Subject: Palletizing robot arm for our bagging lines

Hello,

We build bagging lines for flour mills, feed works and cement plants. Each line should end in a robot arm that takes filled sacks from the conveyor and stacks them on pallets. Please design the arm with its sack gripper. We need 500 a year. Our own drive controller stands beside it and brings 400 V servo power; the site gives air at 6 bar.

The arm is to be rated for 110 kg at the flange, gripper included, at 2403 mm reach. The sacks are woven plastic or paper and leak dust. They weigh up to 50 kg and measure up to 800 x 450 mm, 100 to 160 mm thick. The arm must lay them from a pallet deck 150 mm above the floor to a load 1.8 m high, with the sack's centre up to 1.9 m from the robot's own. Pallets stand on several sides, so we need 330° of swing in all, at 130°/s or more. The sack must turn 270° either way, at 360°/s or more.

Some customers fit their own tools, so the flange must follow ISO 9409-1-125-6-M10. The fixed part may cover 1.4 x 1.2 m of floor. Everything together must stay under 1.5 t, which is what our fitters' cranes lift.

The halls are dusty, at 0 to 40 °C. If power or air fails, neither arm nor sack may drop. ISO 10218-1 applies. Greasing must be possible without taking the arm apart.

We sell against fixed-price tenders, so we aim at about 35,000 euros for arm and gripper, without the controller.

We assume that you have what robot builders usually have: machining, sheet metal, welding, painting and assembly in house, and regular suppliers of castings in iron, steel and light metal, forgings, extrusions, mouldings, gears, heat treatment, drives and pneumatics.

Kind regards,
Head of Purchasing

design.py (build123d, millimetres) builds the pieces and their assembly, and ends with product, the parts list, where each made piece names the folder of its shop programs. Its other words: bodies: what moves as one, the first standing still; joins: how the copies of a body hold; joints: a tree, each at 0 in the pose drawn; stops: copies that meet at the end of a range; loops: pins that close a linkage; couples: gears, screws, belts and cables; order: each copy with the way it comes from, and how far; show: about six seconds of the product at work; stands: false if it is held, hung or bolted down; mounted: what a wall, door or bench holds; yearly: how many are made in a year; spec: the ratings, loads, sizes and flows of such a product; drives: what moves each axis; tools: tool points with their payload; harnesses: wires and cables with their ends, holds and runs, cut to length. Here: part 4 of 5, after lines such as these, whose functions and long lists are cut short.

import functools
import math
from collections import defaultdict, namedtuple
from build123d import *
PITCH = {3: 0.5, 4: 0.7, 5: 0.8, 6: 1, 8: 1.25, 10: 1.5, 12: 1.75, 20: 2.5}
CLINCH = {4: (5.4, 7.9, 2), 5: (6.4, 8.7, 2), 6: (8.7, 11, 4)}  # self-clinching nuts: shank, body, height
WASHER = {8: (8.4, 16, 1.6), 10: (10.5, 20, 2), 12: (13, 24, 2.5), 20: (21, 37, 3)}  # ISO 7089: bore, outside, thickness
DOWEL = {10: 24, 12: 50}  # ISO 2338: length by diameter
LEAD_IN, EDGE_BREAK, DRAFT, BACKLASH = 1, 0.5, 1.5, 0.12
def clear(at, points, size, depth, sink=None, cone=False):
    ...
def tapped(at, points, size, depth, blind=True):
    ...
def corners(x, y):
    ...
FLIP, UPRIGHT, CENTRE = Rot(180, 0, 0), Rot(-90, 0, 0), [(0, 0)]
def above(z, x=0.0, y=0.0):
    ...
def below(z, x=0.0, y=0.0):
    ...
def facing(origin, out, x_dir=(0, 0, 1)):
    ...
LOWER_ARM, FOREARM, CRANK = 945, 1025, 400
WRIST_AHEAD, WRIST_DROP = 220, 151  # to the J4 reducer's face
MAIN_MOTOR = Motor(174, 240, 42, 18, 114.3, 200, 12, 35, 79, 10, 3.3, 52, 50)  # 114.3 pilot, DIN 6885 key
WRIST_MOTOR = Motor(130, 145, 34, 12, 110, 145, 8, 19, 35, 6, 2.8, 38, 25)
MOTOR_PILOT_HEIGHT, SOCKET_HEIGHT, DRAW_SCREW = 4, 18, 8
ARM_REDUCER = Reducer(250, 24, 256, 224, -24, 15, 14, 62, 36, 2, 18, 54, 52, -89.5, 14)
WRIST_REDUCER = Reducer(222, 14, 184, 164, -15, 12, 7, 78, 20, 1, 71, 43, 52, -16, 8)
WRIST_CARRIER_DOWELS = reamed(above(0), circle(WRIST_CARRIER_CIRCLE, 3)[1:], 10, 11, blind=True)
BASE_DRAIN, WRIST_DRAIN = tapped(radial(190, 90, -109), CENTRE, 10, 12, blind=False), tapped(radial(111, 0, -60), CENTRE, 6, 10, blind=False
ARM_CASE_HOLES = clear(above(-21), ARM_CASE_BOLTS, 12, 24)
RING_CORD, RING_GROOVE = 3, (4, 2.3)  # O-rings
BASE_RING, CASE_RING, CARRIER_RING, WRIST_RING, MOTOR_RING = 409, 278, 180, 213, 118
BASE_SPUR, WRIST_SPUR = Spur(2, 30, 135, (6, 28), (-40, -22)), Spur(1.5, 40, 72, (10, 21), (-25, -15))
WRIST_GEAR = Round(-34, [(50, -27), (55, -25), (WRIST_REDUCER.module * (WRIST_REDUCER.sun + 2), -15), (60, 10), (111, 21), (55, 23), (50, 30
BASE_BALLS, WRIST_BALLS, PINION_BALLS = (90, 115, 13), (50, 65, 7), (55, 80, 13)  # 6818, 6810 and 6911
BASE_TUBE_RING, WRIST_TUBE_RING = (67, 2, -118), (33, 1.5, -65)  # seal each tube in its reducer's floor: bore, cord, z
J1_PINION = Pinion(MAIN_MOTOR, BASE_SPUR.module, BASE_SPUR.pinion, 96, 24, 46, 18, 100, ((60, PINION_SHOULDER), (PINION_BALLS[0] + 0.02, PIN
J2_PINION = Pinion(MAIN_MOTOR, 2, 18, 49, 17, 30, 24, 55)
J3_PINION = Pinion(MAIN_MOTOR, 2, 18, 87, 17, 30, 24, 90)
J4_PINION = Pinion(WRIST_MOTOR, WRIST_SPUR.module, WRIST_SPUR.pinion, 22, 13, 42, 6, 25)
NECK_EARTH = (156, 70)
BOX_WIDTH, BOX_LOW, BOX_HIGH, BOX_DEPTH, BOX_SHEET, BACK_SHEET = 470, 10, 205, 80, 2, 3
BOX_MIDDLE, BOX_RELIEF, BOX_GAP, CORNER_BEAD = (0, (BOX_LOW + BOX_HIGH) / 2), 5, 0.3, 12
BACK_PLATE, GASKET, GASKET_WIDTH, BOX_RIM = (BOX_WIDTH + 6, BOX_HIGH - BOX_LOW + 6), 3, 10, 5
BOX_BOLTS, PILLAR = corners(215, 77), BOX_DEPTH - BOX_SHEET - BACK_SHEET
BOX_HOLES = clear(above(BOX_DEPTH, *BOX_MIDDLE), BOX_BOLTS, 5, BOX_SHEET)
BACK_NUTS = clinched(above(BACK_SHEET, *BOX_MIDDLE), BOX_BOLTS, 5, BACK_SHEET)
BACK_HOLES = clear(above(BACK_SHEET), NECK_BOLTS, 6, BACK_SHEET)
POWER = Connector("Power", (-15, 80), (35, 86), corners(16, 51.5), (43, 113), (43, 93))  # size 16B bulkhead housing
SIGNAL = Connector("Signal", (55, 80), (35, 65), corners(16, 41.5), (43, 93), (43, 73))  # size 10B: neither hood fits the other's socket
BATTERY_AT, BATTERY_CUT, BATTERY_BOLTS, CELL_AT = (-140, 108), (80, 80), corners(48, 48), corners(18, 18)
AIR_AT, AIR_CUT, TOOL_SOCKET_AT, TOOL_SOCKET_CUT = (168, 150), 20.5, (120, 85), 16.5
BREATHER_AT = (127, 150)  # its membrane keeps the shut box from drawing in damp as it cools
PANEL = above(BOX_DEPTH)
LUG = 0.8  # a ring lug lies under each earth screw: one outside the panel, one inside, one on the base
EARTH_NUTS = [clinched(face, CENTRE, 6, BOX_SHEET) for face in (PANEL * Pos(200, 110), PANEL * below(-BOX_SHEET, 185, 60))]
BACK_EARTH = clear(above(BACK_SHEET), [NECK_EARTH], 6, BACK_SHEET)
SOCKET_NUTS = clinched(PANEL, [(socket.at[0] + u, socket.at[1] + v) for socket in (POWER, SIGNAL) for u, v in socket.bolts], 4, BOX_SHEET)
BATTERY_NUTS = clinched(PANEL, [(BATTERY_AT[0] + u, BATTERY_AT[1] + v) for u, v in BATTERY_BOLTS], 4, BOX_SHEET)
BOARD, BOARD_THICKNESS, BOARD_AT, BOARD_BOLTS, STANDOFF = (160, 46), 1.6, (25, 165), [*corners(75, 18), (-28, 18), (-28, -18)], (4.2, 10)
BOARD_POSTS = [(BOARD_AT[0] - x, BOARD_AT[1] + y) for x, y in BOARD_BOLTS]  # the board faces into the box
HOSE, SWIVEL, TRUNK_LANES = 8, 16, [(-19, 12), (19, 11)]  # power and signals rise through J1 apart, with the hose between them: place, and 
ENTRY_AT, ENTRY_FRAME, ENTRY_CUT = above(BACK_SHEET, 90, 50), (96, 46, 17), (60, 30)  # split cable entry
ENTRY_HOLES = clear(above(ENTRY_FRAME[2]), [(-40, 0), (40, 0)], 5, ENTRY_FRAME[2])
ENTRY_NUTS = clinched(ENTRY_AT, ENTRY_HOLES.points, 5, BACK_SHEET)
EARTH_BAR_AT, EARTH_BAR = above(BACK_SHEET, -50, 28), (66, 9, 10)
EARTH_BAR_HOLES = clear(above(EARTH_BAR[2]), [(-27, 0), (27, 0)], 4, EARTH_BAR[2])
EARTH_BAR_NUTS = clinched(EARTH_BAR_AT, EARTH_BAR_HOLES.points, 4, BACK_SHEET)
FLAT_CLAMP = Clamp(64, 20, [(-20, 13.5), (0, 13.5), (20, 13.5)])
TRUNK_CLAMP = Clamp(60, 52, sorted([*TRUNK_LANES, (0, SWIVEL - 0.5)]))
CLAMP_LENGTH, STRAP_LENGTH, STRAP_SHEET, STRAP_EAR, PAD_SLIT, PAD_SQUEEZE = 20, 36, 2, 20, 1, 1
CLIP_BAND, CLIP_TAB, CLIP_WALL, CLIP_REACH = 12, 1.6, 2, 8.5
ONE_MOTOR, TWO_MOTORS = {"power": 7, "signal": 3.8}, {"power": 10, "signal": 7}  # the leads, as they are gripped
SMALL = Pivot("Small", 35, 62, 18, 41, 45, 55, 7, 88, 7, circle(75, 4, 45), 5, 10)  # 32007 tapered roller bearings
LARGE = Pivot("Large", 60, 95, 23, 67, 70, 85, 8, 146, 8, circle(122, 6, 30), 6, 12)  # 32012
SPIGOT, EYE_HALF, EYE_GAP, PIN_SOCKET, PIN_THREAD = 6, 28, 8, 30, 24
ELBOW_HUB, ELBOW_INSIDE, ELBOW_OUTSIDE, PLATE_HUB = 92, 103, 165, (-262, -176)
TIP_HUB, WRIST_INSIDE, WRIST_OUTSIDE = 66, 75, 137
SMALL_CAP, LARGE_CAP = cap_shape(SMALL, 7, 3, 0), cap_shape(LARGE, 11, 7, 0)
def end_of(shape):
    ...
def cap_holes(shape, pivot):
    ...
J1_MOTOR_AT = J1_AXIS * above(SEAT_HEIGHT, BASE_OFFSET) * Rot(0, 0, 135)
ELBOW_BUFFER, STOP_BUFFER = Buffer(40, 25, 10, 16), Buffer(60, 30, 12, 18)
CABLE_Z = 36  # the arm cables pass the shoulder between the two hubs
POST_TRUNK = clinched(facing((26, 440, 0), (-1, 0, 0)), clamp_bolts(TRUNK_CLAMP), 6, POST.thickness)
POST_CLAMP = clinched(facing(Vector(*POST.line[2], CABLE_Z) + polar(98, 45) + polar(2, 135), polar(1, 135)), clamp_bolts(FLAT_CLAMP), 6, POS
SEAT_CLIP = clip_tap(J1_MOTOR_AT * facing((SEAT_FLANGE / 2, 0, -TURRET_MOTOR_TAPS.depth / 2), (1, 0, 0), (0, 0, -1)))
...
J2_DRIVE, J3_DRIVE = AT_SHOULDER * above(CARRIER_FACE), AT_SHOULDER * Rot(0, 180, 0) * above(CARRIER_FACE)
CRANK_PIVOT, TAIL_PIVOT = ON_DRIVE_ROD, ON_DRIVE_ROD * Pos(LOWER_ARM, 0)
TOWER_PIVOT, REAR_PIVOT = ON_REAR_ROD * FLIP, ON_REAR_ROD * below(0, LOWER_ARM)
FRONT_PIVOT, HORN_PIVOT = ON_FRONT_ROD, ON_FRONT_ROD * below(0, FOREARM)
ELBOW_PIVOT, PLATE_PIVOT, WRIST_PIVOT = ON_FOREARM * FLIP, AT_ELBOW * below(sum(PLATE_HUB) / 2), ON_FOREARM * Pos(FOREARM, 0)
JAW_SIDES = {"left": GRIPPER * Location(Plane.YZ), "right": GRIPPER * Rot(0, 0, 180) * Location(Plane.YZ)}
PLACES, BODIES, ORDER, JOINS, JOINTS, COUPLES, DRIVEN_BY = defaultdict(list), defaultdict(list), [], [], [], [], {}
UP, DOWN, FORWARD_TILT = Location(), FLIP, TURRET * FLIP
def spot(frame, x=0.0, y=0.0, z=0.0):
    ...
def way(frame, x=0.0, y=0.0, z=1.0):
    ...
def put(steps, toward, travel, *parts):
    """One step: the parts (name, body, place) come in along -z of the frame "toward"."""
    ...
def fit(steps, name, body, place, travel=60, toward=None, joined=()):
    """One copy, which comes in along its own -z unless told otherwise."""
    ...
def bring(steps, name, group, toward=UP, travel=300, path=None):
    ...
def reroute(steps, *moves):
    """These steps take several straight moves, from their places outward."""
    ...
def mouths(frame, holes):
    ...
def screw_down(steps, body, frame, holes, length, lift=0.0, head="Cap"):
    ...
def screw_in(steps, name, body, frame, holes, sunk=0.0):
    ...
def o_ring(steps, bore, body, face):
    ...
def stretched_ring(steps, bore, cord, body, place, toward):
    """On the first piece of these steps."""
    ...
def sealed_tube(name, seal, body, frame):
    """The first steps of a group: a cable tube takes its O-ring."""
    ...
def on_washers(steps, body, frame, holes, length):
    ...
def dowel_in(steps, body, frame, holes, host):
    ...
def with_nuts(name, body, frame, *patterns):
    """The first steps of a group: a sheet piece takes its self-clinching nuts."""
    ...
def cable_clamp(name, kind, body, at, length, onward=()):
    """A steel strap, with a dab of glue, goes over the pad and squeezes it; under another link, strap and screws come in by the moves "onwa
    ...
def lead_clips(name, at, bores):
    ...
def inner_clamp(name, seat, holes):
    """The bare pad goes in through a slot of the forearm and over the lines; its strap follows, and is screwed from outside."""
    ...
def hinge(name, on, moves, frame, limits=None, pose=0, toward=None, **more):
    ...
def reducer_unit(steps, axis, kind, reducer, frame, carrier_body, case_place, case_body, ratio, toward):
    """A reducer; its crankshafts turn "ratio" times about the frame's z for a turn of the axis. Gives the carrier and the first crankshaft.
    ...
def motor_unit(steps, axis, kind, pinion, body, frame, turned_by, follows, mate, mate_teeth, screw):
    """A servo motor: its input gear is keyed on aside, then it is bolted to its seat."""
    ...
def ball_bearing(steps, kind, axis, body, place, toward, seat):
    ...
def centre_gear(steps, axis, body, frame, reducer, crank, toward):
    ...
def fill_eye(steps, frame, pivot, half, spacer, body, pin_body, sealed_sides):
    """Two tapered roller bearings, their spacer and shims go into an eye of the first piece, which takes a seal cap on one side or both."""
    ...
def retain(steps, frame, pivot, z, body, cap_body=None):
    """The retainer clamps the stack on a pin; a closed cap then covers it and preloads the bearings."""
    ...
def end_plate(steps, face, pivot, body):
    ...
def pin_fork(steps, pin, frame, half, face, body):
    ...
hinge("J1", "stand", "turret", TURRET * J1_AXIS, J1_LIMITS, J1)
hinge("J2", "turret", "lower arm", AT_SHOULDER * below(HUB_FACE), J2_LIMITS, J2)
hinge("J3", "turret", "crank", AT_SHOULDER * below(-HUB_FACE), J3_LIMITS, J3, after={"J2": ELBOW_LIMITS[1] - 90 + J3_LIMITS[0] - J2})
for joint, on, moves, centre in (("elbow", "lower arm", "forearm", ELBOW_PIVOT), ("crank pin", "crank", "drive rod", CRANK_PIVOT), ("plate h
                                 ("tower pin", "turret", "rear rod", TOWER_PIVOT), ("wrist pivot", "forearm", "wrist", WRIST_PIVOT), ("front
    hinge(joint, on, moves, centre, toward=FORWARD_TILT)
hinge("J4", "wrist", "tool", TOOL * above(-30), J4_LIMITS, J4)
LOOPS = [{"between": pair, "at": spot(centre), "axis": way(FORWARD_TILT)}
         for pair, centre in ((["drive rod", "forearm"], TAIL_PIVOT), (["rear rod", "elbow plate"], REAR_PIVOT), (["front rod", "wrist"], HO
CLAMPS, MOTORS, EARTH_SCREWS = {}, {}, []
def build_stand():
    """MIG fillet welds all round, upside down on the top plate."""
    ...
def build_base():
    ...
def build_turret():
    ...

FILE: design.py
def build_shoulder():
    cranks = {}
    for axis, drive, face, name, body, link, case, sense, grease, length in (
            ("J3", J3_DRIVE, J3_MOTOR_FACE, "Crank", "crank", ON_CRANK, ON_CRANK * below(-CARRIER_FACE), 1, CRANK_GREASE, 70),
            ("J2", J2_DRIVE, J2_MOTOR_FACE, "Lower arm", "lower arm", ON_ARM, ON_ARM * above(CARRIER_FACE), -1, ARM_GREASE, 30)):
        fit(ORDER, f"{axis} adapter", "turret", drive, 100)
        screw_down(ORDER, "turret", drive, ADAPTER_HOLES, 30)
        group, unit = [], []
        fit(group, name, body, link)
        _, cranks[axis] = reducer_unit(unit, axis, "Arm", ARM_REDUCER, drive, "turret", case, body, sense * ARM_REDUCER.pins, drive)
        stretched_ring(unit, CASE_RING, RING_CORD, body, case * above(-55), case * FLIP)
        bring(group, f"{axis} reducer", unit, drive, 120)
        screw_down(group, body, case, ARM_CASE_HOLES, 45)
        screw_in(group, "Grease plug M10", body, link, grease, 1)
        o_ring(group, CARRIER_RING, "turret", drive)
        if body == "crank":
            bring(group, "drive rod", rod_group("Drive rod", "drive rod", ON_DRIVE_ROD, DRIVE_ROD, DRIVE_EYE, (CRANK_PIVOT, "crank"), (TAIL_PIVOT, "forearm")), ON_CRANK * ALONG_X)
            pin_fork(group, "Rod pin", CRANK_PIVOT, EYE_HALF, ON_CRANK * CRANK_FORK[1].at, "crank")
        bring(ORDER, body, group, path=[way(drive, z=-5), [0, 150, 700]])
        screw_down(ORDER, "turret", drive, adapter_carrier_holes(face), length)
    for axis, drive, face, pinion in (("J3", J3_DRIVE, J3_MOTOR_FACE, J3_PINION), ("J2", J2_DRIVE, J2_MOTOR_FACE, J2_PINION)):
        MOTORS[axis] = motor_unit(ORDER, axis, "Main", pinion, "turret", drive * above(face), 0, f"{axis} planet 1", cranks[axis], ARM_REDUCER.planet, 40)
    for taps in GUARD_SEAT_TAPS:
        fit(ORDER, "Guard seat", "turret", J3_DRIVE * taps.at, 280)
        screw_down(ORDER, "turret", J3_DRIVE * taps.at, GUARD_HOLES, 45)
    for holes in ARM_BUFFERS:
        screw_in(ORDER, "Buffer", "lower arm", ON_ARM, holes)


def rod_group(name, body, place, link, eye, *ends):
    group = []
    fit(group, name, body, place)
    for centre, pin_body in ends:
        fill_eye(group, centre, SMALL, EYE_HALF, "Eye spacer", body, pin_body, 2 if link is DRIVE_ROD else 1)
    for holes in rod_grease(link, eye):
        screw_in(group, "Grease plug M6", body, place, holes, 0.5)
    return group


def build_forearm():
    group = []
    fit(group, "Forearm", "forearm", ON_FOREARM)
    fill_eye(group, ELBOW_PIVOT, LARGE, ELBOW_HUB, "Elbow spacer", "forearm", "lower arm", 2)
    fill_eye(group, WRIST_PIVOT, SMALL, TIP_HUB, "Tip spacer", "forearm", "wrist", 2)
    for port, _ in (ELBOW_GREASE, TIP_GREASE):
        screw_in(group, "Grease nipple", "forearm", ON_FOREARM, port)
    bring(ORDER, "forearm", group, ON_ARM * ALONG_X)
    fit(ORDER, "Elbow shaft", "lower arm", ELBOW_PIVOT, 440, ON_FOREARM)
    end_plate(ORDER, ON_ARM * ARM_ELBOW[0].at, LARGE, "lower arm")
    fit(ORDER, "Large sleeve", "lower arm", ELBOW_PIVOT * above(ELBOW_HUB - SPIGOT), 180)
    pin_fork(ORDER, "Rod pin", TAIL_PIVOT, EYE_HALF, ON_FOREARM * FORE_TAIL[1].at, "forearm")


def build_wrist():
    group, axis = [], WRIST * J4_AXIS
    housing = fit(group, "Wrist housing", "wrist", WRIST)
    fit(group, "Wrist tube seal", "wrist", axis * above(end_of(WRIST_GEAR) + 2 + LEAD_IN), 60, DOWN, [(housing, "press")])
    ball_bearing(group, "Wrist", "J4", "wrist", axis * above(end_of(WRIST_GEAR) - WRIST_BALLS[2]), DOWN, housing)
    unit = []
    carrier, crank = reducer_unit(unit, "J4", "Wrist", WRIST_REDUCER, axis, "wrist", TOOL, "tool", WRIST_REDUCER.pins, DOWN)
    ball_bearing(unit, "Wrist", "J4", "wrist", axis * above(WRIST_GEAR.start), UP, carrier)
    centre_gear(unit, "J4", "wrist", axis, WRIST_REDUCER, crank, UP)
    o_ring(unit, WRIST_RING, "wrist", axis)
    dowel_in(unit, "wrist", axis, WRIST_CARRIER_DOWELS, carrier)
    screw_in(unit, "Grease plug M6", "tool", TOOL, WRIST_DRAIN, 0.5)
    bring(group, "J4 reducer", unit, DOWN, 80)
    for holes in (WRIST_HOLES, WRIST_WELL_HOLES):
        on_washers(group, "wrist", WRIST, holes, 45)
    screw_in(group, "Grease plug M6", "wrist", WRIST, WRIST_VENT, 0.5)
    tube = sealed_tube("Wrist tube", WRIST_TUBE_RING, "tool", TOOL)
    fit(tube, "Tool flange", "tool", TOOL, 40, DOWN)
    screw_down(tube, "tool", TOOL, COLLAR_HOLES, 8)
    bring(group, "wrist tube", tube, DOWN, 140)
    screw_down(group, "tool", TOOL, FLANGE_HOLES, 25)
    bring(group, "cable shelf", with_nuts("Cable shelf", "wrist", WRIST, SHELF_CLAMP), WRIST, 160)
    screw_down(group, "wrist", WRIST, SHELF_HOLES, 16)
    MOTORS["J4"] = motor_unit(group, "J4", "Wrist", J4_PINION, "wrist", WRIST * J4_MOTOR_AT, 180 / J4_PINION.teeth, "J4 centre gear", "J4 centre gear-1", WRIST_SPUR.wheel, 30)
    screw_in(group, "Grease nipple", "wrist", WRIST, WRIST_GREASE)
    fit(group, "Level pin", "wrist", HORN_PIVOT)
    screw_down(group, "wrist", WRIST, HORN_HOLE, 30)
    bring(ORDER, "wrist", group, WRIST * ALONG_X)
    pin_fork(ORDER, "Wrist pin", WRIST_PIVOT, TIP_HUB, WRIST * WRIST_FORK[1].at, "wrist")
    fit(ORDER, "Small cap", "wrist", WRIST * WRIST_FORK[0].at)
    screw_down(ORDER, "wrist", WRIST * WRIST_FORK[0].at, cap_holes(SMALL_CAP, SMALL), 16)


def build_levelling():
    half, stack = (PLATE_HUB[1] - PLATE_HUB[0]) / 2, EYE_HALF - SPIGOT
    bring(ORDER, "front rod", rod_group("Front rod", "front rod", ON_FRONT_ROD, FRONT_ROD, LEVEL_EYE, (FRONT_PIVOT, "elbow plate"), (HORN_PIVOT, "wrist")), HORN_PIVOT)
    retain(ORDER, HORN_PIVOT, SMALL, stack, "wrist", "front rod")
    group = []
    fit(group, "Elbow plate", "elbow plate", AT_ELBOW)
    fill_eye(group, PLATE_PIVOT, LARGE, half, "Plate spacer", "elbow plate", "lower arm", 1)
    screw_in(group, "Grease nipple", "elbow plate", AT_ELBOW, PLATE_GREASE[0])
    fit(group, "Level pin", "elbow plate", REAR_PIVOT)
    screw_down(group, "elbow plate", AT_ELBOW, PLATE_REAR_HOLE, 30)
    bring(ORDER, "elbow plate", group, PLATE_PIVOT)
    retain(ORDER, PLATE_PIVOT, LARGE, half - SPIGOT, "lower arm", "elbow plate")
    fit(ORDER, "Level pin", "elbow plate", FRONT_PIVOT, 120, FRONT_PIVOT * FLIP)
    end_plate(ORDER, AT_ELBOW * PLATE_FRONT[1].at, SMALL, "elbow plate")
    retain(ORDER, FRONT_PIVOT, SMALL, stack, "elbow plate", "front rod")
    bring(ORDER, "rear rod", rod_group("Rear rod", "rear rod", ON_REAR_ROD, REAR_ROD, LEVEL_EYE, (TOWER_PIVOT, "turret"), (REAR_PIVOT, "elbow plate")), TOWER_PIVOT)
    retain(ORDER, TOWER_PIVOT, SMALL, stack, "turret", "rear rod")
    retain(ORDER, REAR_PIVOT, SMALL, stack, "elbow plate", "rear rod")
    MOTORS["J1"] = motor_unit(ORDER, "J1", "Main", J1_PINION, "turret", TURRET * J1_MOTOR_AT, 45 + 180 / J1_PINION.teeth, "J1 centre gear", "J1 centre gear-1", BASE_SPUR.wheel, 35)


def jaw_group(body, axis):
    """Spring pins hold the tines in their bar, and carry the torque from bar to arm and from arm to shaft."""
    group, bar_at, shaft_at = [], axis * Pos(*TINE_BAR_AT) * Location(Plane.YZ).inverse(), axis * Rot(0, 0, JAW_PIN_ANGLE)
    bar, tines = fit(group, "Tine bar", body, bar_at), mouths(bar_at, TINE_HOLES)
    put(group, DOWN, 80, *(("Tine", body, tine) for tine in tines))
    pins = put(group, bar_at * TINE_PIN_HOLES.at, 30, *(("Tine pin", body, mouth * above(-TINE_BAR[0] / 2)) for mouth in mouths(bar_at, TINE_PIN_HOLES)))
    JOINS.extend([pin, host, "press"] for pin, tine in zip(pins, group[1]["put"]) for host in (bar, tine))
    for tip in (UP, facing((0, -TINE_REACH, -TINE_DROP), (0, -1, 0))):
        JOINS.extend([plug, tine, "press"] for plug, tine in zip(put(group, bar_at * tip, 20, *(("Tine plug", body, tine * tip) for tine in tines)), group[1]["put"]))
    arms = []
    for z, face in ((JAW_ARM_X, JAW_BAR_HOLES.at), (-JAW_ARM_X - JAW_ARM, below(0, *TINE_BAR_AT))):
        outward = axis * above(z) * face
        arms.append(fit(group, "Jaw arm", body, axis * above(z), toward=outward))
        JOINS.extend([pin, host, "press"] for pin in put(group, outward, 60, *(("Spring pin", body, outward * above(-JAW_PIN_LENGTH / 2, *point)) for point in TINE_BAR_PINS)) for host in (arms[-1], bar))
        on_washers(group, body, axis * above(z), JAW_BAR_HOLES._replace(at=face), 35)
    shaft = fit(group, "Jaw shaft", body, shaft_at, SHAFT_LENGTH)
    for arm, side in zip(arms, (1, -1)):
        fit(group, "Shaft plug", body, shaft_at * facing((0, 0, side * SHAFT_LENGTH / 2), (0, 0, side), (1, 0, 0)), 20, joined=[(shaft, "press")])
        fit(group, "Spring pin", body, shaft_at * above(side * (JAW_ARM_X + JAW_ARM / 2)) * ALONG_X, joined=[(arm, "press")])
    return group


def swing_cylinder(steps, jaw):
    """A jaw's cylinder comes in along the shafts, with a bush in each eye. Gives each bush's body, place and plate thickness."""
    side, group = JAW_SIDES[jaw], []
    line = side * above(CYLINDER_X, *CYLINDER_FOOT) * Rot(0, 0, math.degrees(math.atan2(CYLINDER_LINE.Y, CYLINDER_LINE.X)))
    eye, back = line * Pos(CYLINDER_LINE.length, 0), above(CYLINDER_X - BEAM_LENGTH / 2)
    bushes = [("tool", line * FLIP * back, END_PLATE), (f"{jaw} jaw", eye * back, JAW_ARM)]
    DRIVEN_BY[f"{jaw} cylinder"] = put(group, DOWN, 0, ("Swing barrel", f"{jaw} barrel", line), ("Swing rod", f"{jaw} ram", line), ("Reed switch", f"{jaw} barrel", line))[:2]
    for body, foot, _ in bushes:
        fit(group, "Pivot bush", body, foot, 30, foot * FLIP)
    bring(steps, f"{jaw} swing cylinder", group, JAW_SIDES["right"], 110)
    hinge(f"{jaw} jaw", "tool", f"{jaw} jaw", side * Pos(JAW_Y, JAW_Z))
    hinge(f"{jaw} barrel", "tool", f"{jaw} barrel", line)
    JOINTS.append({"name": f"{jaw} cylinder", "type": "slide", "on": f"{jaw} barrel", "moves": f"{jaw} ram", "at": spot(line, CYLINDER_PORTS[1]), "axis": way(line, 1, 0, 0), "range": [0, CYLINDER_STROKE]})
    LOOPS.append({"between": [f"{jaw} ram", f"{jaw} jaw"], "at": spot(eye), "axis": way(line)})
    return bushes


def gripper_end(steps, side, jaws):
    face = side * above(BEAM_LENGTH / 2)
    fit(steps, "Gripper end", "tool", face)
    screw_down(steps, "tool", face, END_BEAM_HOLES, 30)
    for jaw, y in zip(jaws, (JAW_Y, -JAW_Y)):
        place = face * above(END_PLATE, y, JAW_Z)
        put(steps, place, 60, ("Bearing flange", "tool", place), ("Bearing insert", f"{jaw} jaw", place))
        on_washers(steps, "tool", place, UNIT_HOLES, 30)
        yield jaw, place


def build_gripper():
    adapter_plate = []
    mount = fit(adapter_plate, "Gripper mount", "tool", GRIPPER)
    fit(adapter_plate, "Dowel 10", "tool", GRIPPER * Pos(*TOOL_DOWEL[0], -MOUNT_DOWEL.sink[1]), joined=[(mount, "press")])  # m6 in H7 is only a light drive fit
    bring(ORDER, "gripper mount", adapter_plate, DOWN, 60)
    screw_down(ORDER, "tool", GRIPPER, MOUNT_HOLES, 25)
    group, under = [], GRIPPER * above(CROSS_Z - CROSS_PLATE)
    fit(group, "Cross plate", "tool", under)
    DRIVEN_BY["press"] = put(group, DOWN, 40, ("Press body", "tool", under), ("Press yoke", "press", under))
    screw_down(group, "tool", under, CROSS_PRESS_HOLES, 25)
    put(group, UP, 40, *(("Gripper beam", "tool", GRIPPER * Pos(0, y, BEAM_Z)) for y in (-BEAM_Y, BEAM_Y)))
    put(group, UP, 100, *(("Beam sleeve", "tool", GRIPPER * above(CROSS_Z, *point)) for point in BEAM_BOLTS))
    put(group, GRIPPER * ALONG_X, 150, *(("Slot nut", "tool", ON_ISLAND * Pos(*point)) for point in ISLAND_HOLES.points))
    put(group, UP, 80, ("Valve island", "tool", ON_ISLAND), ("Gauge", "tool", ON_ISLAND * REGULATOR_AT))
    screw_down(group, "tool", ON_ISLAND, ISLAND_HOLES, 20)
    inserts = list(gripper_end(group, JAW_SIDES["left"], ("left", "right")))
    bushes = swing_cylinder(group, "left")
    for jaw, side in JAW_SIDES.items():
        bring(group, f"{jaw} jaw", jaw_group(f"{jaw} jaw", side * Pos(JAW_Y, JAW_Z)), JAW_SIDES["right"], 80)
    bushes += swing_cylinder(group, "right")
    inserts += gripper_end(group, JAW_SIDES["right"], ("right", "left"))
    for jaw, place in inserts:
        screw_in(group, "Set screw", f"{jaw} jaw", place, INSERT_TAP, -1.5)
    for body, foot, plate in bushes:
        eye, back = foot * BUSH_HOLE.at, foot * below(-plate)
        fit(group, "Washer M10", body, eye, 12)
        fit(group, "Wide washer", body, back, 20)
        head, nut = (eye * above(WASHER[10][2]), back * above(WIDE_WASHER[2]))[::-1 if body == "tool" else 1]  # every head faces outward
        fit(group, f"Cap screw M10x{80 if body == 'tool' else 90}", body, head, 92)
        fit(group, "Stiff nut M10", body, nut, 25)
    JOINTS.append({"name": "press", "type": "slide", "on": "tool", "moves": "press", "at": spot(under, z=-PRESS_BODY[2]), "axis": way(DOWN), "range": [0, PRESS_STROKE]})
    bring(ORDER, "gripper", group, DOWN, 120)
    screw_down(ORDER, "tool", under, CROSS_BEAM_HOLES, 110)
    plate = under * PRESS_YOKE_TAPS.at * FLIP
    fit(ORDER, "Press plate", "press", plate)
    reroute(ORDER[-1:], way(GRIPPER, z=-70), way(GRIPPER, 700, 0, 0))
    screw_down(ORDER, "press", plate, PRESS_HOLES, 12, head="Button")  # round heads spare the sack

def build_harness():
    """The rotary union takes the tool lines before it goes in. The arm's lines are laid from the wrist down, their small box ends first; then clamps, clips and the split entry close on them."""
    put(ORDER, UP, 300, ("Rotary union body", "wrist", WRIST * UNION_AT), ("Rotary union rotor", "tool", ON_ROTOR))
    screw_down(ORDER, "wrist", WRIST * UNION_AT, UNION_HOLES, 16)
    bring(ORDER, "back plate", with_nuts("Back plate", "stand", BOX, BACK_NUTS, ENTRY_NUTS, EARTH_BAR_NUTS), BOX, 60)
    screw_down(ORDER, "stand", BOX, BACK_HOLES, 16)
    EARTH_SCREWS.extend(screw_down(ORDER, "stand", BOX, BACK_EARTH, 16, LUG))
    fit(ORDER, "Box gasket", "stand", BOX * above(BACK_SHEET, *BOX_MIDDLE), joined=[("Back plate-1", "glue")])  # self-adhesive
    screw_in(ORDER, "Box pillar", "stand", BOX, BACK_NUTS)
    fit(ORDER, "Earth bar", "stand", BOX * EARTH_BAR_AT)
    screw_down(ORDER, "stand", BOX * EARTH_BAR_AT, EARTH_BAR_HOLES, 16)
    cable_clamp("wrist", "Flat", "wrist", WRIST * SHELF_CLAMP.at, 10)
    inner_clamp("fore", FORE_CLAMP_SEATS[1], FORE_CLAMPS[1])
    inner_clamp("elbow", FORE_CLAMP_SEATS[0], FORE_CLAMPS[0])
    for name, holes in zip(("low", "middle", "upper", "high"), ARM_CLAMPS):
        cable_clamp(name, "Flat", "lower arm", ON_ARM * holes.at, 12, [(0, 0, 50), (400, 0, 0)] * (name != "low"))
    cable_clamp("post", "Flat", "turret", TURRET * POST_CLAMP.at, 10, [(0, 0, 60), (-80, 0, 0), (0, -300, 300)])
    cable_clamp("turret", "Trunk", "turret", TURRET * POST_TRUNK.at, 10)
    reroute(ORDER[-2:-1], way(TURRET, -2, 0, 0), way(TURRET, 0, -16, 0), way(TURRET, -60, 0, 0))  # its strap passes under the seat of the J1 motor
    for name, frame, tap in (("seat", TURRET, SEAT_CLIP), ("J1", TURRET, J1_CLIP), ("cheek", TURRET, CHEEK_CLIP), ("J2", J2_DRIVE, J2_CLIP), ("J3", J3_DRIVE, J3_CLIP)):
        lead_clips(name, frame * tap.at, TWO_MOTORS if tap is SEAT_CLIP else ONE_MOTOR)
    grommet = fit(ORDER, "Window grommet", "turret", TURRET * GROMMET_AT, joined=[("Turret-1", "press")])
    CLAMPS.update({f"window {lane}": (grommet, TURRET * GROMMET_AT * above(CLAMP_LENGTH / 2, x) * UPRIGHT) for lane, x in GROMMET_HOLES.items()})
    fit(ORDER, "Cable entry", "stand", BOX * ENTRY_AT)
    screw_down(ORDER, "stand", BOX * ENTRY_AT, ENTRY_HOLES, 25)


def fit_batteries(steps, holder):
    case, _, *contacts = put(steps, holder, 80, ("Battery holder", "stand", holder), ("Floor bridge", "stand", holder * FLOOR_BRIDGE), *(("Battery contact", "stand", holder * above(CELL_FLOOR, *point)) for point in CELL_AT))
    JOINS.extend([contact, case, "press"] for contact in contacts)
    put(steps, holder, 80, *(("Cell", "stand", holder * above(CELL_TOP, x, y) * (FLIP if x * y > 0 else above(-CELL[1]))) for x, y in CELL_AT))
    put(steps, holder, 30, ("Battery cap", "stand", holder * above(HOLDER_FLANGE[1])), *(("Cap bridge", "stand", holder * above(CELL_TOP, 0, y)) for _, y in CELL_AT[1:3]))
    screw_down(steps, "stand", holder * above(HOLDER_FLANGE[1]), BATTERY_CAP_HOLES, 20)


def build_connector_box():
    group, panel, box = with_nuts("Connector box", "stand", BOX, SOCKET_NUTS, BATTERY_NUTS, *EARTH_NUTS), BOX * PANEL, "Connector box-1"
    for k, (x, y) in enumerate(corners(BOX_WIDTH / 2 - BOX_SHEET, (BOX_HIGH - BOX_LOW) / 2 - BOX_SHEET)):
        fit(group, "Corner seal", "stand", BOX * above(BOX_RIM, x, BOX_MIDDLE[1] + y) * Rot(0, 0, 90 * k), 90, BOX * FLIP, [(box, "glue")])
    for holes in EARTH_NUTS:
        EARTH_SCREWS.extend(screw_down(group, "stand", BOX, holes, 8, LUG))
    JOINS.extend([post, box, "press"] for post in put(group, panel, 20, *(("Standoff", "stand", panel * below(0, *point)) for point in BOARD_POSTS)))
    fit(group, "Junction board", "stand", ON_BOARD, 90)
    screw_down(group, "stand", ON_BOARD, clear(above(BOARD_THICKNESS), BOARD_BOLTS, 3, BOARD_THICKNESS), 6)
    for socket in (POWER, SIGNAL):
        place = panel * Pos(*socket.at)
        put(group, panel, 40, (f"{socket.name} socket", "stand", place), (f"{socket.name} hood", "stand", place))
        screw_down(group, "stand", place, socket_holes(socket), 8)
    for name, point, size in (("Air union", AIR_AT, 20), ("Tool socket", TOOL_SOCKET_AT, 16), ("Breather", BREATHER_AT, 16)):
        fit(group, name, "stand", panel * Pos(*point))
        fit(group, f"Lock nut M{size}", "stand", panel * below(-BOX_SHEET, *point), 90)
    fit_batteries(group, panel * Pos(*BATTERY_AT))
    bring(ORDER, "connector box", group, panel, 100)
    screw_down(ORDER, "stand", BOX, BOX_HOLES, 10)


ON_ISLAND = GRIPPER * Pos(ISLAND_X, 0, BEAM_Z + BEAM[1] / 2)
ON_ROTOR = TOOL * above(WRIST_DECK + WRIST_DROP)
ON_SWIVEL = TURRET * POST_TRUNK.at * above(TRUNK_CLAMP.height / 2) * UPRIGHT
ON_BOARD = BOX * PANEL * Pos(*BOARD_AT, -STANDOFF[1]) * Rot(0, 180, 0)
for stage in (build_stand, build_base, build_turret, build_shoulder, build_forearm, build_wrist, build_levelling, build_gripper, build_harness, build_connector_box):
    stage()

# ---------------------------------------------------------------- Wiring
# The controller stands in a cabinet of its own. Its rails reach the robot at the connector box:
#   400 V, 3 phases from the servo amplifier, on 40 A contacts: J1 to J3 12 A (40 A peak) on 2.5 mm2, J4 5 A (15 A peak) on 1 mm2
#   90 V 0.5 A from the brake relays: two cores to each motor; the stop circuit opens the contactors and these relays, and the springs brake
#   5 V 0.5 A from the axis board: through the junction board to four serial encoders, each on a screened cable that holds its supply, back-up and RS-485 pair.
#     The board earths all the arm's screens to the box by three of its posts, and passes them on to the signal cable's screen.
#   6 V from four D cells, through a diode and a 200 mA resettable fuse on the board: keeps the encoders' turn counts
#   24 V 0.3 A from the I/O board: through the tool socket, the junction board, two screened cables and the slip rings to seven coils, two reed switches and the pressure switch.
#     The stop circuit cuts the coils' outputs too: the dump valve vents the island, the 5/3 valves centre, and the check valves hold jaws and press where they are.
#   Air at 6 bar: through the bulkhead union, the swivel on J1 and the rotary union on J4
#   Earth: the power connector's leading frame contact goes to the earth bar, and from there a core to each motor.
#     A second lead reaches the box, and a link goes on to the base, on bare metal. Breaker and fuses of the rails are in the cabinet.
# Power and signals are two harnesses, with holes of their own in every clamp; every signal core lies under an earthed screen and a 600 V jacket.
# Through J1 both hang loose, with no cover, and are clamped with J1 at zero: 0.4 m lie along its axis and take 460 degrees a metre.
#   The thickest line there, 3.8 mm, bears 470 and the power cores 700. The hose ends in the swivel and is not twisted.
# In the box every line has a service loop and comes apart, so that the pan is laid down beside the base before it is unplugged.
# The gripper's air comes through the hollow wrist; an outside hose loop, which would cut J4's range, is left off

ENCODER_NETS = {axis: ("+5V", "GND", f"{axis}_D+", f"{axis}_D-", "BACKUP", "SCREEN") for axis in sorted(MOTORS)}
SIGNAL_NETS = ["+5V", "GND", *(net for nets in ENCODER_NETS.values() for net in nets[2:4]), "SCREEN"]
SIGNAL_COLOURS = ("red", "black", *("green", "yellow") * 4, "grey")
MOTOR_CORES = (("U", 1, "brown"), ("V", 2, "black"), ("W", 6, "grey"), ("BRAKE+", 4, "white"), ("BRAKE-", 5, "blue"))  # with the motor plug's pin; its pin 3 is earth
TOOL_CORES = (("+24V", "brown"), ("0V", "blue"), ("AIR_ON", "white"), ("LEFT_OPEN", "green"), ("LEFT_CLOSE", "pink"), ("RIGHT_OPEN", "yellow"), ("RIGHT_CLOSE", "black"),
              ("PRESS_DOWN", "grey"), ("PRESS_UP", "red"), ("LEFT_SHUT", "violet"), ("RIGHT_SHUT", "orange"), ("PRESSURE", "white"))
TOOL_WIRES, EARTH_WIRE = [[net, str(n), str(n), colour, 0.3] for n, (net, colour) in enumerate(TOOL_CORES, 1)], "4 mm2 green-yellow flex"
LANES = dict(zip(("power", "air", "signal"), (x for x, _ in FLAT_CLAMP.holes)))
HOSE_KIND, SIGNAL_CABLE = "black PU hose 8x5.7", {"kind": "6x0.14 screened PTFE robot cable 600 V, twisted pairs", "d": ONE_MOTOR["signal"]}
TOOL_NETS = [net for net, _ in TOOL_CORES]
MANIFOLD_BACK, MANIFOLD_UNDER = ON_ISLAND * facing((-MANIFOLD[0] / 2, 0, -28), (-1, 0, 0), (0, 1, 0)), ON_ISLAND * below(-MANIFOLD[2])


def end(copy, by, mouth, **more):
    return {"on": copy, "by": by, "at": spot(mouth), "out": way(mouth), "row": way(mouth, 1, 0, 0), **more}


def lug(copy, face, *leaves):
    """A ring lug on the connector box."""
    return end(copy, "ring M6", BOX * face, out=way(BOX, *Vector(leaves).normalized()), row=way(BOX * face))


def held(clamp, x=0.0):
    copy, frame = CLAMPS[clamp]
    return {"by": copy, "at": spot(frame, x), "along": way(frame, 0, 1, 0), "after": copy}


def breakout(frame, at, along):
    return {"at": spot(frame, *at), "along": way(frame, *along)}


def led(frame, *points):
    return [spot(frame, *point) for point in points]


def run(start, points, finish, length, cover=None):
    return {"via": [start, length, *points, finish], **({"cover": cover} if cover else {})}


def insert(connector, columns, rows, pitch, **rating):
    """The crimp contacts at the back of a bulkhead socket, and the earth terminal of its frame."""
    back = BOX * PANEL * below(SOCKET_BACK, *connector.at)
    pins = {str(n + 1): spot(back, 6 * (n % columns - (columns - 1) / 2), pitch * (n // columns - (rows - 1) / 2)) for n in range(columns * rows)}
    return end(f"{connector.name} socket-1", "ferrule", back, pins={**pins, "PE": spot(back, 0, connector.cut[1] / 2 - 8)}, **rating)


def motor_cores(k, axis):
    """Net, pin at the power socket, pin at the motor, mm2, colour and amps."""
    phase = (1, 5) if axis == "J4" else (2.5, 12)
    for n, (net, pin, colour) in enumerate(MOTOR_CORES, 1):
        size, amps = phase if len(net) == 1 else (0.5, 0.5)
        yield f"{axis}_{net}", len(MOTOR_CORES) * k + n, pin, size, colour, amps


def through_j1(lane, top, length):
    """The hold in the split entry, and the run from it: along the base's floor and straight up J1's axis."""
    x = TRUNK_CLAMP.holes[list(LANES).index(lane)][0]
    entry = {"by": "Cable entry-1", "after": "Cable entry-1", **breakout(BOX * ENTRY_AT, (x, 0, ENTRY_FRAME[2] / 2), (0, 0, -1))}
    return {"entry": entry}, [run("entry", led(BASE, (-210, -70 - x, 45), (-135, -32 - x, 18), (-52, -3 - x, 8), (0, -x, 45), (0, -0.8 * x, 125)), top, length)]


def up_the_arm(lane, start, length):
    """The holds and runs of one conduit, from the turret to the wrist."""
    z, cover = LANES[lane], "conduit 10" if lane == "air" else "orange conduit 10"
    holds = {clamp: held(clamp, z) for clamp in ("post", "low", "middle", "upper", "high", "elbow", "fore", "wrist")}
    return holds, [run(start, [], "post", length, cover), run("post", led(TURRET, (225, 690, CABLE_Z + z * 0.7), (228, 830, CABLE_Z + z * 0.7)), "low", 500, cover),
                   run("low", [], "middle", 261, cover), run("middle", [], "upper", 179, cover), run("upper", [], "high", 45, cover),
                   run("high", led(ON_FOREARM, (-170, -90, z - 22), (-170, 10, z - 20), (-70, 125, z - 10), (200, 140, z)), "elbow", 970, cover),
                   run("elbow", [], "fore", 280, cover), run("fore", led(ON_FOREARM, (900, 42, z - 4), (FOREARM, 60, z - 12)), "wrist", 497, cover)]


def electric_lane(lane, trunk, rise, leads, cover=None):
    """The holds and runs from the split entry to the wrist's clamp and to the plugs of J1, J2 and J3; "leads" are the lengths between their holds."""
    z = TRUNK_CLAMP.holes[list(LANES).index(lane)][0]
    (holds, runs), (arm_holds, arm_runs) = through_j1(lane, "turret", trunk), up_the_arm(lane, "turret", rise)
    holds |= {"turret": held("turret", z), **arm_holds, **{name: held(f"{name} {lane}") for name in ("seat", "J1", "cheek", "J2", "window", "J3")}}
    right, left = (led(TURRET, (-24 if side * z < 0 else 0, 494, z + 36 * side)) for side in (1, -1))
    legs = [("turret", right + led(TURRET, (-4, 467 + z / 2, 72)), "seat"), ("seat", led(TURRET, (-12, 450 + z / 2, 200)), "J1"), ("J1", [], "J1 motor"), ("seat", led(TURRET, (2, 485 + z / 2, 232)), "cheek"), ("cheek", [], "J2"), ("J2", [], "J2 motor"),
            ("turret", left, "window"), ("window", [], "J3"), ("J3", [], "J3 motor")]
    return holds, runs + arm_runs + [run(*leg, length, cover) for leg, length in zip(legs, leads)]


def motor_plugs(part, plug, socket, j1_exit):
    """Angled plugs; those of J2 and J3 point at the cheeks."""
    ends, exits = {}, {"J1": way(TURRET, *j1_exit), "J2": way(TURRET, z=-1), "J3": way(TURRET), "J4": way(WRIST, z=-1)}
    for axis, (housing, frame, motor) in MOTORS.items():
        row = list(Vector(exits[axis]).cross(Vector(way(frame, 0, 1, 0))))
        ends[f"{axis} motor"] = end(housing.replace("housing", part), plug, frame * socket(motor), exit=exits[axis], row=row, keyed=f"label {axis}")
    return ends


def power_harness():
    """Outside the conduit each motor's cores lie in a heat-shrunk jacket, which the clips and the plug's gland grip."""
    holds, runs = electric_lane("power", 775, 152, (200, 170, 220, 200, 200, 125, 240, 280, 165), "shrink")
    ends = {"power": insert(POWER, len(MOTOR_CORES), 4, 14.5, amps=40, mm2=6), **motor_plugs("housing", "M23 6", power_socket, (0, -1, 0)),
            "earth": end("Earth bar-1", "ferrule", BOX * EARTH_BAR_AT * facing((0, EARTH_BAR[1] / 2, 6), (0, 1, 0), (1, 0, 0)), pitch=8)}
    runs += [run("power", led(BOX, (-35, 115, 20), (-75, 105, 30), (-70, 45, 48), (20, 26, 56)), "entry", 380, "ties"), run("earth", led(BOX, (-30, 62, 12), (25, 55, 35)), "entry", 185, "ties"),
             run("wrist", led(WRIST, (255, 8, -62)), "J4 motor", 280, "shrink")]
    wires = [["PE", "power.PE", "earth.5", EARTH_WIRE]]
    for k, axis in enumerate(ENCODER_NETS):
        wires += [[net, f"power.{source}", f"{axis} motor.{pin}", f"{size} mm2 {colour} PTFE flex 600 V", amps] for net, source, pin, size, colour, amps in motor_cores(k, axis)]
        wires.append(["PE", f"earth.{k + 1}", f"{axis} motor.3", f"{1 if axis == 'J4' else 2.5} mm2 green-yellow PTFE flex 600 V"])
    return {"name": "Arm power", "after": "Earth bar-1", "ends": ends, "holds": holds, "runs": runs, "wires": wires}


def signal_harness():
    """Six like cables: one to each encoder, and two to the rotary union's plug, which has a two-hole gland."""
    holds, runs = electric_lane("signal", 785, 152, (145, 160, 295, 200, 190, 210, 280, 265, 250))
    ends = {"tool in": {"board": "Junction board-1", "ref": "J8"}, "tool out": end("Rotary union body-1", "M17 17", WRIST * UNION_AT * UNION_SOCKET), **motor_plugs("cap", "M12 8", encoder_socket, (1, 0, 0))}
    holds["fan"] = breakout(BOX, (118, 150, 16), (-1, 0, 0))
    runs += [run("entry", led(BOX, (135, 62, 55), (168, 95, 28), (152, 140, 16)), "fan", 225, "ties"), run("fan", [], "tool in", 70),
             run("wrist", led(WRIST, (255, 8, -62)), "J4 motor", 295), run("wrist", led(WRIST, (260, -35, -30), (345, -50, -20), (337, -77, -2)), "tool out", 290)]
    cables = [{**SIGNAL_CABLE, "from": "tool in", "to": "tool out", "cores": [*TOOL_WIRES[6 * k:6 * k + 6], ["SCREEN", drain, drain, "bare", 0]]} for k, drain in enumerate(("13", "14"))]
    for k, (axis, nets) in enumerate(ENCODER_NETS.items()):
        ends[f"{axis} board"] = {"board": "Junction board-1", "ref": f"J{k + 2}", "keyed": f"label {axis}"}
        runs.append(run("fan", [], f"{axis} board", 110 + 23 * k))
        cores = [[net, str(n), str(n), colour, 0.15] for n, (net, colour) in enumerate(zip(nets, ("red 0.25 mm2", "black 0.25 mm2", "green", "yellow", "violet", "bare")), 1)]
        cables.append({**SIGNAL_CABLE, "from": f"{axis} board", "to": f"{axis} motor", "cores": cores})
    return {"name": "Arm signals", "after": "Earth bar-1", "ends": ends, "holds": holds, "runs": runs, "cables": cables}


def air_harnesses():
    holds, runs = through_j1("air", "b", 735)
    ends = {"a": end("Air union-1", "fitting", BOX * PANEL * below(-20, *AIR_AT)), "b": end("Swivel stem-1", "fitting", ON_SWIVEL * below(SWIVEL_STEM.start))}
    runs.append(run("a", led(BOX, (192, 122, 28), (216, 65, 36), (175, 26, 48), (120, 30, 58)), "entry", 330))
    yield {"name": "Base hose", "after": "Earth bar-1", "ends": ends, "holds": holds, "runs": runs, "cables": line_of(HOSE_KIND, HOSE)}
    holds, runs = up_the_arm("air", "a", 141)
    ends = {"a": end("Swivel body-1", "fitting", ON_SWIVEL * above(end_of(SWIVEL_BODY))), "b": end("Rotary union body-1", "fitting", WRIST * UNION_AT * UNION_ELBOW)}
    runs.append(run("wrist", led(WRIST, (250, -15, -62), (300, -28, -40), (285, -33, -5)), "b", 255))
    yield {"name": "Arm hose", "after": "Earth bar-1", "ends": ends, "holds": holds, "runs": runs, "cables": line_of(HOSE_KIND, HOSE)}


def tool_harness():
    """From the rotary union's rotor to the valve island; all of it turns with the gripper."""
    stem = ON_ROTOR * below(-UNION_STEM)
    ends = {"air in": end("Rotary union rotor-1", "fitting", stem * Pos(0, -5)), "rings": end("Rotary union rotor-1", "mould", stem * Pos(0, 6)),
            "air out": end("Valve island-1", "fitting", MANIFOLD_UNDER * Pos(-22, 0)), "valves": end("Valve island-1", "M12 12", MANIFOLD_BACK * Pos(-10, 0))}
    holds = {"tie": {"tie": "Cross plate-1", **breakout(GRIPPER, (TIE_AT, 0, CROSS_Z + 7), (1, 0, 0))}}
    runs = [run("air in", led(GRIPPER, (0, 5, -30), (25, 4, -80)), "tie", 275), run("rings", led(GRIPPER, (0, -6, -30), (25, -4, -80)), "tie", 275),
            run("tie", led(GRIPPER, (160, 4, -110), (225, 4, -165)), "air out", 285), run("tie", [], "valves", 150)]
    cables = [{"kind": HOSE_KIND, "d": HOSE, "from": "air in", "to": "air out"}, {"kind": "12x0.14 cable", "from": "rings", "to": "valves", "cores": TOOL_WIRES}]
    return {"name": "Tool lines", "after": "Press plate-1", "ends": ends, "holds": holds, "runs": runs, "cables": cables}


def single(name, first, second, length, points=(), cover=None, **content):
    return {"name": name, "ends": {"a": first, "b": second}, "runs": [run("a", points, "b", length, cover)], **content}


def line_of(kind, d, **more):
    return [{"kind": kind, "d": d, "from": "a", "to": "b", **more}]


def box_harnesses():
    yield single("Signal leads", insert(SIGNAL, 2, 6, 7, amps=10), {"board": "Junction board-1", "ref": "J1"}, 155, led(BOX, (38, 130, 15)), "twisted", after="Battery cap-1",
                 wires=[[net, f"a.{n}", f"b.{n}", f"AWG24 {colour}", 0.5] for n, (net, colour) in enumerate(zip(SIGNAL_NETS, SIGNAL_COLOURS), 1)])
    yield single("Battery leads", end("Battery holder-1", "lead", BOX * facing((BATTERY_AT[0] + BATTERY_CUT[0] / 2 - 1, 130, 35), (1, 0, 0)), pitch=3), {"board": "Junction board-1", "ref": "J6"}, 110, after="Battery cap-1",
                 wires=[["CELLS", "a.1", "b.1", "AWG24 red", 0.01], ["GND", "a.2", "b.2", "AWG24 black", 0.01]])
    yield single("Tool leads", end("Tool socket-1", "lead", BOX * PANEL * below(-12, *TOOL_SOCKET_AT), pitch=1.1), {"board": "Junction board-1", "ref": "J7"}, 135, led(BOX, (112, 140, 40)), "twisted", after="Battery cap-1",
                 wires=[[net, f"a.{pin}", f"b.{pin}", f"0.14 mm2 {colour}", amps] for net, pin, _, colour, amps in TOOL_WIRES])
    power = [[net, str(pin), str(pin), f"{colour} {size} mm2", amps] for k, axis in enumerate(ENCODER_NETS) for net, pin, _, size, colour, amps in motor_cores(k, axis)]
    signal = [[net, str(n), str(n), colour, 0.5] for n, (net, colour) in enumerate(zip(SIGNAL_NETS, SIGNAL_COLOURS), 1)]
    for socket, kind, d, amps, cores in ((POWER, "black 21x2.5 screened cable 600 V", 22, 40, [*power, ["PE", "PE", "PE", "green-yellow", 0]]),
                                         (SIGNAL, "black 12x0.5 screened cable, twisted pairs", 18, 10, signal)):  # each screen ends in its hood's EMC gland
        x, y = socket.at
        hood = end(f"{socket.name} socket-1", "heavy-duty", BOX * PANEL * above(HOOD_TOP, x, y), drawn=f"{socket.name} hood-1", amps=amps, keyed=f"hood {socket.hood[1]} long")
        yield single(f"{socket.name} cable", hood, {"by": "open", "at": spot(BOX, x - 40, -185, 20), "out": way(BOX)}, 560,
                     led(BOX, (x - 3, 45, 262), (x - 12, -52, 300), (x - 28, -165, 225)), cables=line_of(kind, d, cores=cores))
    yield single("Tool cable", end("Tool socket-1", "M12 12", BOX * PANEL * above(16, *TOOL_SOCKET_AT)), {"by": "open", "at": spot(BOX, 50, -175, 20), "out": way(BOX)}, 450,
                 led(BOX, (118, 55, 205), (105, -35, 228), (78, -135, 175)), cables=line_of("black 12x0.14 cable", 6.3, cores=TOOL_WIRES))
    yield single("Earth lead", lug(EARTH_SCREWS[1], EARTH_NUTS[0].at, 0, -2, 1), {"by": "open", "at": spot(BOX, 120, -175, 20), "out": way(BOX)}, 430,
                 led(BOX, (198, 40, 128), (188, -40, 170), (160, -140, 160)), wires=[["PE", "a.1", "b.1", EARTH_WIRE]])
    yield single("Earth link", lug(EARTH_SCREWS[2], EARTH_NUTS[1].at, 0, 1, 0), lug(EARTH_SCREWS[0], above(BACK_SHEET, *NECK_EARTH), 1, 0, 0), 300,
                 led(BOX, (196, 130, 66), (200, 176, 40), (204, 120, 12)), after="Earth bar-1", wires=[["PE", "a.1", "b.1", EARTH_WIRE]])
    yield single("Air supply", end("Air union-1", "fitting", BOX * PANEL * above(16, *AIR_AT)), {"by": "open", "at": spot(BOX, 190, -400, 20), "out": way(BOX)}, 820,
                 led(BOX, (174, 90, 210), (184, -120, 285), (190, -340, 190)), cables=line_of("blue PU hose 10x6.5", 10))


def gripper_harnesses():
    for jaw, k in (("left", 1), ("right", 2)):
        barrel_at = PLACES["Swing barrel"][k - 1]
        for n, x in enumerate(CYLINDER_PORTS):
            y = 30 * (1 - 2 * n) * (2 * k - 3)
            port, points = (MANIFOLD_UNDER * Pos(18, y), []) if k == 1 else (MANIFOLD_BACK * Pos(1.2 * y, 14), led(GRIPPER, (100, 1.2 * y, -85), (-150, 1.2 * y, -85), (-300, 1.2 * y, -90)))
            yield single(f"Hose {jaw} {n + 1}", end("Valve island-1", "fitting", port), end(f"Swing barrel-{k}", "fitting", barrel_at * facing((x, PORT_HEIGHT, 0), (0, 1, 0))), 695 + 20 * n if points else 145 + 45 * n, points, cables=line_of("black PU hose 6x4", 6))
        points = led(GRIPPER, (272, -8, -205)) if k == 1 else led(GRIPPER, (-250, 0, -200), (-130, -20, -85), (100, -24, -85))
        socket = MANIFOLD_UNDER * Pos(0, 0) if k == 1 else MANIFOLD_BACK * Pos(-36, -14)
        yield single(f"Reed lead {jaw}", end(f"Reed switch-{k}", "lead", barrel_at * REED_AT * above(REED[2])), end("Valve island-1", "M8 3", socket), 635 if points else 170, points, cables=line_of("3x0.14 sensor cable", 3, amps=0.05))
    for n, z in enumerate(PRESS_PORTS):
        yield single(f"Hose press {n + 1}", end("Valve island-1", "fitting", MANIFOLD_UNDER * Pos(-22, 50 * n - 25)),
                     end("Press body-1", "fitting", PLACES["Press body"][0] * facing((PRESS_BODY[0] / 2 + 10, 0, z), (1, 0, 0))), 245 + 72 * n, cables=line_of("black PU hose 6x4", 6))


HARNESSES = [power_harness(), signal_harness(), *air_harnesses(), tool_harness(), *box_harnesses(), *gripper_harnesses()]

# ---------------------------------------------------------------- Parts list

YELLOW, BEIGE, GREY, DARK = "#e9bb12 paint", "#b9b0a2 paint", "#66686b paint", "#303234 paint"
MADE = [
    ("mild steel S235", BEIGE, ["Stand top", "Stand leg", "Stand rail", "Top gusset", "Stand foot", "Foot gusset"]),
    ("cast iron", GREY, ["Base"]),
    ("ductile iron", YELLOW, ["Turret", "J2 adapter", "J3 adapter", "Lower arm", "Crank", "Drive rod", "Rear rod", "Front rod"]),
    ("aluminium A356", YELLOW, ["Forearm", "Elbow plate", "Wrist housing"]),
    ("case-hardening steel 16MnCr5", "steel", ["J1 centre gear", "J4 centre gear", "J1 input gear", "J2 input gear", "J3 input gear", "J4 input gear"]),
    ("alloy steel 42CrMo4", "steel", ["Level pin", "Rod pin", "Wrist pin", "Elbow shaft"]),
    ("steel C45", "steel", ["Small sleeve", "Large sleeve", "Eye spacer", "Tip spacer", "Plate spacer", "Elbow spacer"]),
    ("steel C45", "blackened steel", ["Small seal cap", "Large seal cap", "Small cap", "Large cap", "Small retainer", "Large retainer", "Small end plate", "Large end plate", "Base tube", "Wrist tube", "Tool flange", "Pivot bush", "Beam sleeve"]),
    ("steel DC01", DARK, ["Connector box", "Back plate"]),
    ("foam", "black rubber", ["Box gasket"]),  # closed-cell EPDM sponge
    ("mild steel S235", YELLOW, ["Cable post", "Cable shelf", "Guard seat"]),
    ("steel DC01", YELLOW, ["Flat strap", "Inner strap", "Trunk strap"]),
    ("rubber NBR", "black rubber", ["Flat pad", "Trunk pad", "Window grommet"]),
    ("FR4", "green", ["Junction board"]),
    ("structural steel S355", "zinc steel", ["Gripper mount"]),
    ("aluminium 6061-T6", "aluminium", ["Cross plate", "Gripper end", "Tine bar"]),
    ("aluminium 6061-T6", "#a8283c paint", ["Jaw arm"]),
    ("aluminium 6063-T6", "aluminium", ["Gripper beam"]),
    ("aluminium 5052-H32", "aluminium", ["Press plate"]),
    ("stainless steel 304", "stainless steel", ["Jaw shaft", "Tine"]),
]


def female(*patterns):
    return [{"male": False, "d": h.size, "pitch": PITCH[h.size], "from": spot(h.at, x, y), "to": spot(h.at, x, y, -h.depth)} for h in patterns for x, y in h.points]


def thread(male, size, pitch, z0, z1):
    return [{"male": male, "d": size, "pitch": pitch, "from": [0, 0, z0], "to": [0, 0, z1]}]


def bought(name, finish, grams, threads=None, **more):
    return {"bought": name, "finish": finish, "grams": grams, **({"threads": threads} if threads else {}), **more}


def motor_pieces(kind, name, motor, *grams):
    parts = (("housing", "black paint"), ("stator", "copper"), ("rotor", "steel"), ("brake", "steel"), ("encoder", "black plastic"), ("cap", "#d42a3c plastic"))
    shaft_end = female(tapped(below(-motor.shaft_length), CENTRE, DRAW_SCREW, 20))
    return {f"{kind} motor {part}": bought(name, finish, mass, shaft_end if part == "rotor" else None) for (part, finish), mass in zip(parts, grams)}


def reducer_pieces(kind, name, case_taps, taps, *grams):
    parts = (("reducer case", "black paint", case_taps), ("reducer carrier", "black paint", [taps]), ("reducer crank", "steel", None), ("reducer disc", "steel", None), ("main bearing", "steel", None))
    return {f"{kind} {part}": bought(name, finish, mass, holes and female(*holes)) for (part, finish, holes), mass in zip(parts, grams)}


SWING_CYLINDER, PRESS_CYLINDER = f"compact pneumatic cylinder {CYLINDER_BORE} x {CYLINDER_STROKE} ISO 21287 with spherical eyes, exhaust throttles and 24 V reed switch", "guided pneumatic cylinder 32 x 125"
VALVES = "valve island, three 5/3 double-solenoid exhaust-centre valves 24 V 1 W, pilot-operated check valves with hand bleeds, soft-start dump valve, regulator, gauge and pressure switch"
POWER_CONNECTOR = "heavy-duty connector 16B IP65, four crimp modules 3 x 40 A + 4 x 10 A 690 V, leading earth contact on the frame, bulkhead housing with pins, hood with EMC gland"
SIGNAL_CONNECTOR = "heavy-duty connector 10B IP65, 12-pole crimp module 10 A, bulkhead housing with sockets, hood with EMC gland"
BATTERY_CASE, BATTERY_COVER = "panel battery case for four D cells in series, 6 V, with spring contacts and leads", "sealed ABS cap for the battery case, with two nickel-plated bridges"
ROTARY_UNION = "rotary union, one air passage for 8 mm hose 10 bar, with 12 slip rings 2 A, M17 socket and lead, 250 rpm"
AIR_SWIVEL = "ball-bearing push-in swivel union for 8 mm hose, 10 bar, 0.014 N m"
PIECES = {
    **{name: {"folder": name.lower().replace(" ", "_"), "material": material, "finish": finish} for material, finish, names in MADE for name in names},
    **{name: {"bought": {"Cap": "ISO4762 ", "Flat": "ISO10642 ", "Button": "ISO7380 "}[name.split()[0]] + name.split()[-1], "finish": "blackened steel"} for name in PLACES if " screw M" in name},
    **{name: {"bought": f"ORING {name.split()[-1]}", "material": "rubber NBR"} for name in PLACES if name.startswith("O-ring")},
    **motor_pieces("Main", "AC servo motor 400 V 5.5 kW 30 N m 4000 rpm, with 90 V spring brake and absolute encoder", MAIN_MOTOR, 8500, 10500, 7500, 4200, 300, 200),
    **motor_pieces("Wrist", "AC servo motor 400 V 2 kW 9 N m 4000 rpm, with 90 V spring brake and absolute encoder", WRIST_MOTOR, 2900, 2900, 2000, 1300, 300, 100),
    **reducer_pieces("Base", "hollow cycloidal reducer, RV-320C class, 33:1", [BASE_CASE_TAPS, BASE_DRAIN], BASE_CARRIER_TAPS, 28000, 31000, 1300, 7000, 2200),
    **reducer_pieces("Arm", "cycloidal reducer, RV-380N class, 156:1", None, ARM_CARRIER_TAPS, 11000, 17000, 1500, 4000, 1200),

    **reducer_pieces("Wrist", "hollow cycloidal reducer, RV-50C class, 32.5:1 (31.5 at the case)", [WRIST_CASE_TAPS, WRIST_DRAIN], WRIST_CARRIER_TAPS, 6000, 5800, 200, 900, 400),
    **{f"{size} bearing {part}": bought(f"tapered roller bearing {code}", "steel", grams) for size, code, masses in (("Small", 32007, (150, 75)), ("Large", 32012, (390, 200))) for part, grams in zip(("cone", "cup"), masses)},
    **{f"{kind} bearing {part}": bought(f"ball bearing {code}", "steel", grams) for kind, code, grams in (("Base", 6818, 140), ("Wrist", 6810, 26), ("Pinion", 6911, 92)) for part in ("inner", "outer")},
    **{name: bought(f"radial shaft seal {size}", "black rubber", grams, material="rubber NBR")
       for name, size, grams in (("Small seal", "45x55x7", 9), ("Large seal", "70x85x8", 24), ("Base tube seal", "70x90x10", 40), ("Wrist tube seal", "35x47x7", 9))},
    **{f"Washer M{size}": {"bought": f"ISO7089 M{size}"} for size in WASHER},
    **{f"{pivot.name} shim": bought(f"bearing shim ring {pivot.seal}x{pivot.outside}, graded 0.2 to 0.8", "steel", grams) for pivot, grams in ((SMALL, 2), (LARGE, 5))},
    **{f"Clinch nut M{size}": {"bought": f"CLINCH M{size}"} for size in CLINCH},
    **{f"Dowel {size}": {"bought": f"ISO2338 {size}x{length}"} for size, length in DOWEL.items()},
    "Grease plug M6": {"bought": "ISO4026 M6x6", "finish": "blackened steel"},
    "Grease plug M10": {"bought": "ISO4026 M10x10", "finish": "blackened steel"},
    "Set screw": {"bought": "ISO4026 M6x6"},
    "Standoff": {"bought": "STANDOFF M3x10"},
    "Box pillar": bought(f"hexagon spacer M5x{PILLAR}, male and female", "zinc steel", 48, thread(True, 5, 0.8, 0, -8) + thread(False, 5, 0.8, PILLAR, PILLAR - 12)),
    "Spring pin": bought("spring pin ISO 8752 8x50", "blackened steel", 11),
    "Tine pin": bought("stainless spring pin ISO 8752 4x24", "stainless steel", 1.5),
    "Tine plug": bought("domed ribbed polyamide plug for 16 x 2 tube", "#b8babc plastic", 2),
    "Shaft plug": bought("ribbed polyamide plug for a 15 bore", "black plastic", 2),
    "Stiff nut M10": {"bought": "ISO7040 M10"},
    "Wide washer": bought("hardened clamping washer DIN 6340 M10", "blackened steel", 16),
    "Slot nut": bought("T-slot nut 8 M6", "zinc steel", 12, thread(False, 6, 1, -4, -10.5)),
    "Grease nipple": bought("grease nipple DIN 71412 A M6", "zinc steel", 4, thread(True, 6, 1, 0, -6)),
    **{name: bought(f"urethane buffer {size.d}x{size.height}, 92 Shore A, with M{size.stud} stud", "black rubber", grams, thread(True, size.stud, PITCH[size.stud], 0, -size.stud_length))
       for name, size, grams in (("Buffer", ELBOW_BUFFER, 60), ("Stop buffer", STOP_BUFFER, 170))},
    "Air union": bought("push-in bulkhead union for 10 and 8 mm hose, M20x1", "nickel", 55, thread(True, 20, 1, 0, -20)),
    "Tool socket": bought("M12 12-pin panel socket with potted leads, M16x1.5", "nickel", 22, thread(True, 16, 1.5, 0, -12)),
    "Breather": bought("pressure-equalising plug IP67, M16x1.5", "nickel", 20, thread(True, 16, 1.5, 0, -10)),
    "Lock nut M20": bought("lock nut M20x1", "nickel", 8, thread(False, 20, 1, 0, 5)),
    "Lock nut M16": bought("lock nut M16x1.5", "nickel", 6, thread(False, 16, 1.5, 0, 5)),
    "Power socket": bought(POWER_CONNECTOR, "aluminium", 260),
    "Power hood": bought(POWER_CONNECTOR, "aluminium", 310),
    "Signal socket": bought(SIGNAL_CONNECTOR, "aluminium", 190),
    "Signal hood": bought(SIGNAL_CONNECTOR, "aluminium", 230),
    "Earth bar": bought("earth bar with five screw terminals to 6 mm2", "brass", 40),
    "Cable entry": bought("split cable entry frame IP54 with three slit grommets", "black plastic", 60),
    "Edge bush": bought("polyamide edge bush with a rounded lip, for a 62 bore", "black plastic", 22),
    "Edge trim": bought("self-adhesive PVC edge trim with a rounded bead, 1 m", "black plastic", 130),
    **{name: bought(f"rubber-lined {name} x {CLIP_BAND} DIN 3016", "zinc steel", 5) for name in PLACES if name.startswith("P-clip")},
    "Swivel body": bought(AIR_SWIVEL, "nickel", 25),
    "Swivel stem": bought(AIR_SWIVEL, "nickel", 15),
    "Corner seal": bought("bead of polyurethane seam sealant", "black rubber", 6, material="rubber"),
    "Rotary union body": bought(ROTARY_UNION, "aluminium", 150),
    "Rotary union rotor": bought(ROTARY_UNION, "steel", 130),
    "Battery holder": bought(BATTERY_CASE, "black plastic", 150),
    "Battery contact": bought(BATTERY_CASE, "nickel", 1, material="spring steel", flexible=True),
    "Floor bridge": bought(BATTERY_CASE, "nickel", 2),
    "Battery cap": bought(BATTERY_COVER, "#66686b plastic", 60),
    "Cap bridge": bought(BATTERY_COVER, "nickel", 2),
    "Cell": bought("alkaline cell LR20 1.5 V", "nickel", 140),
    "Bearing flange": bought("flanged bearing unit UCFL205", "dark grey paint", 440),
    "Bearing insert": bought("flanged bearing unit UCFL205", "steel", 190, female(INSERT_TAP)),
    "Swing barrel": bought(SWING_CYLINDER, "aluminium", 1650),
    "Swing rod": bought(SWING_CYLINDER, "chrome", 850),
    "Reed switch": bought(SWING_CYLINDER, "black plastic", 2),
    "Press body": bought(PRESS_CYLINDER, "aluminium", 1850, female(PRESS_BODY_TAPS)),
    "Press yoke": bought(PRESS_CYLINDER, "steel", 1220, female(PRESS_YOKE_TAPS)),
    "Valve island": bought(VALVES, "#4c4e3c paint", 2100),
    "Gauge": bought(VALVES, "white plastic", 110),
}


def copies(name, piece):
    return [place * piece for place in PLACES[name]]


if __name__ == "__main__":
    assembly = Compound(children=[
        *copies("Stand top", make_stand_top()),  # Stand top
        *copies("Stand leg", make_stand_leg()),  # Stand leg
        *copies("Stand rail", make_stand_rail()),  # Stand rail
        *copies("Top gusset", make_top_gusset()),  # Top gusset
        *copies("Stand foot", make_stand_foot()),  # Stand foot
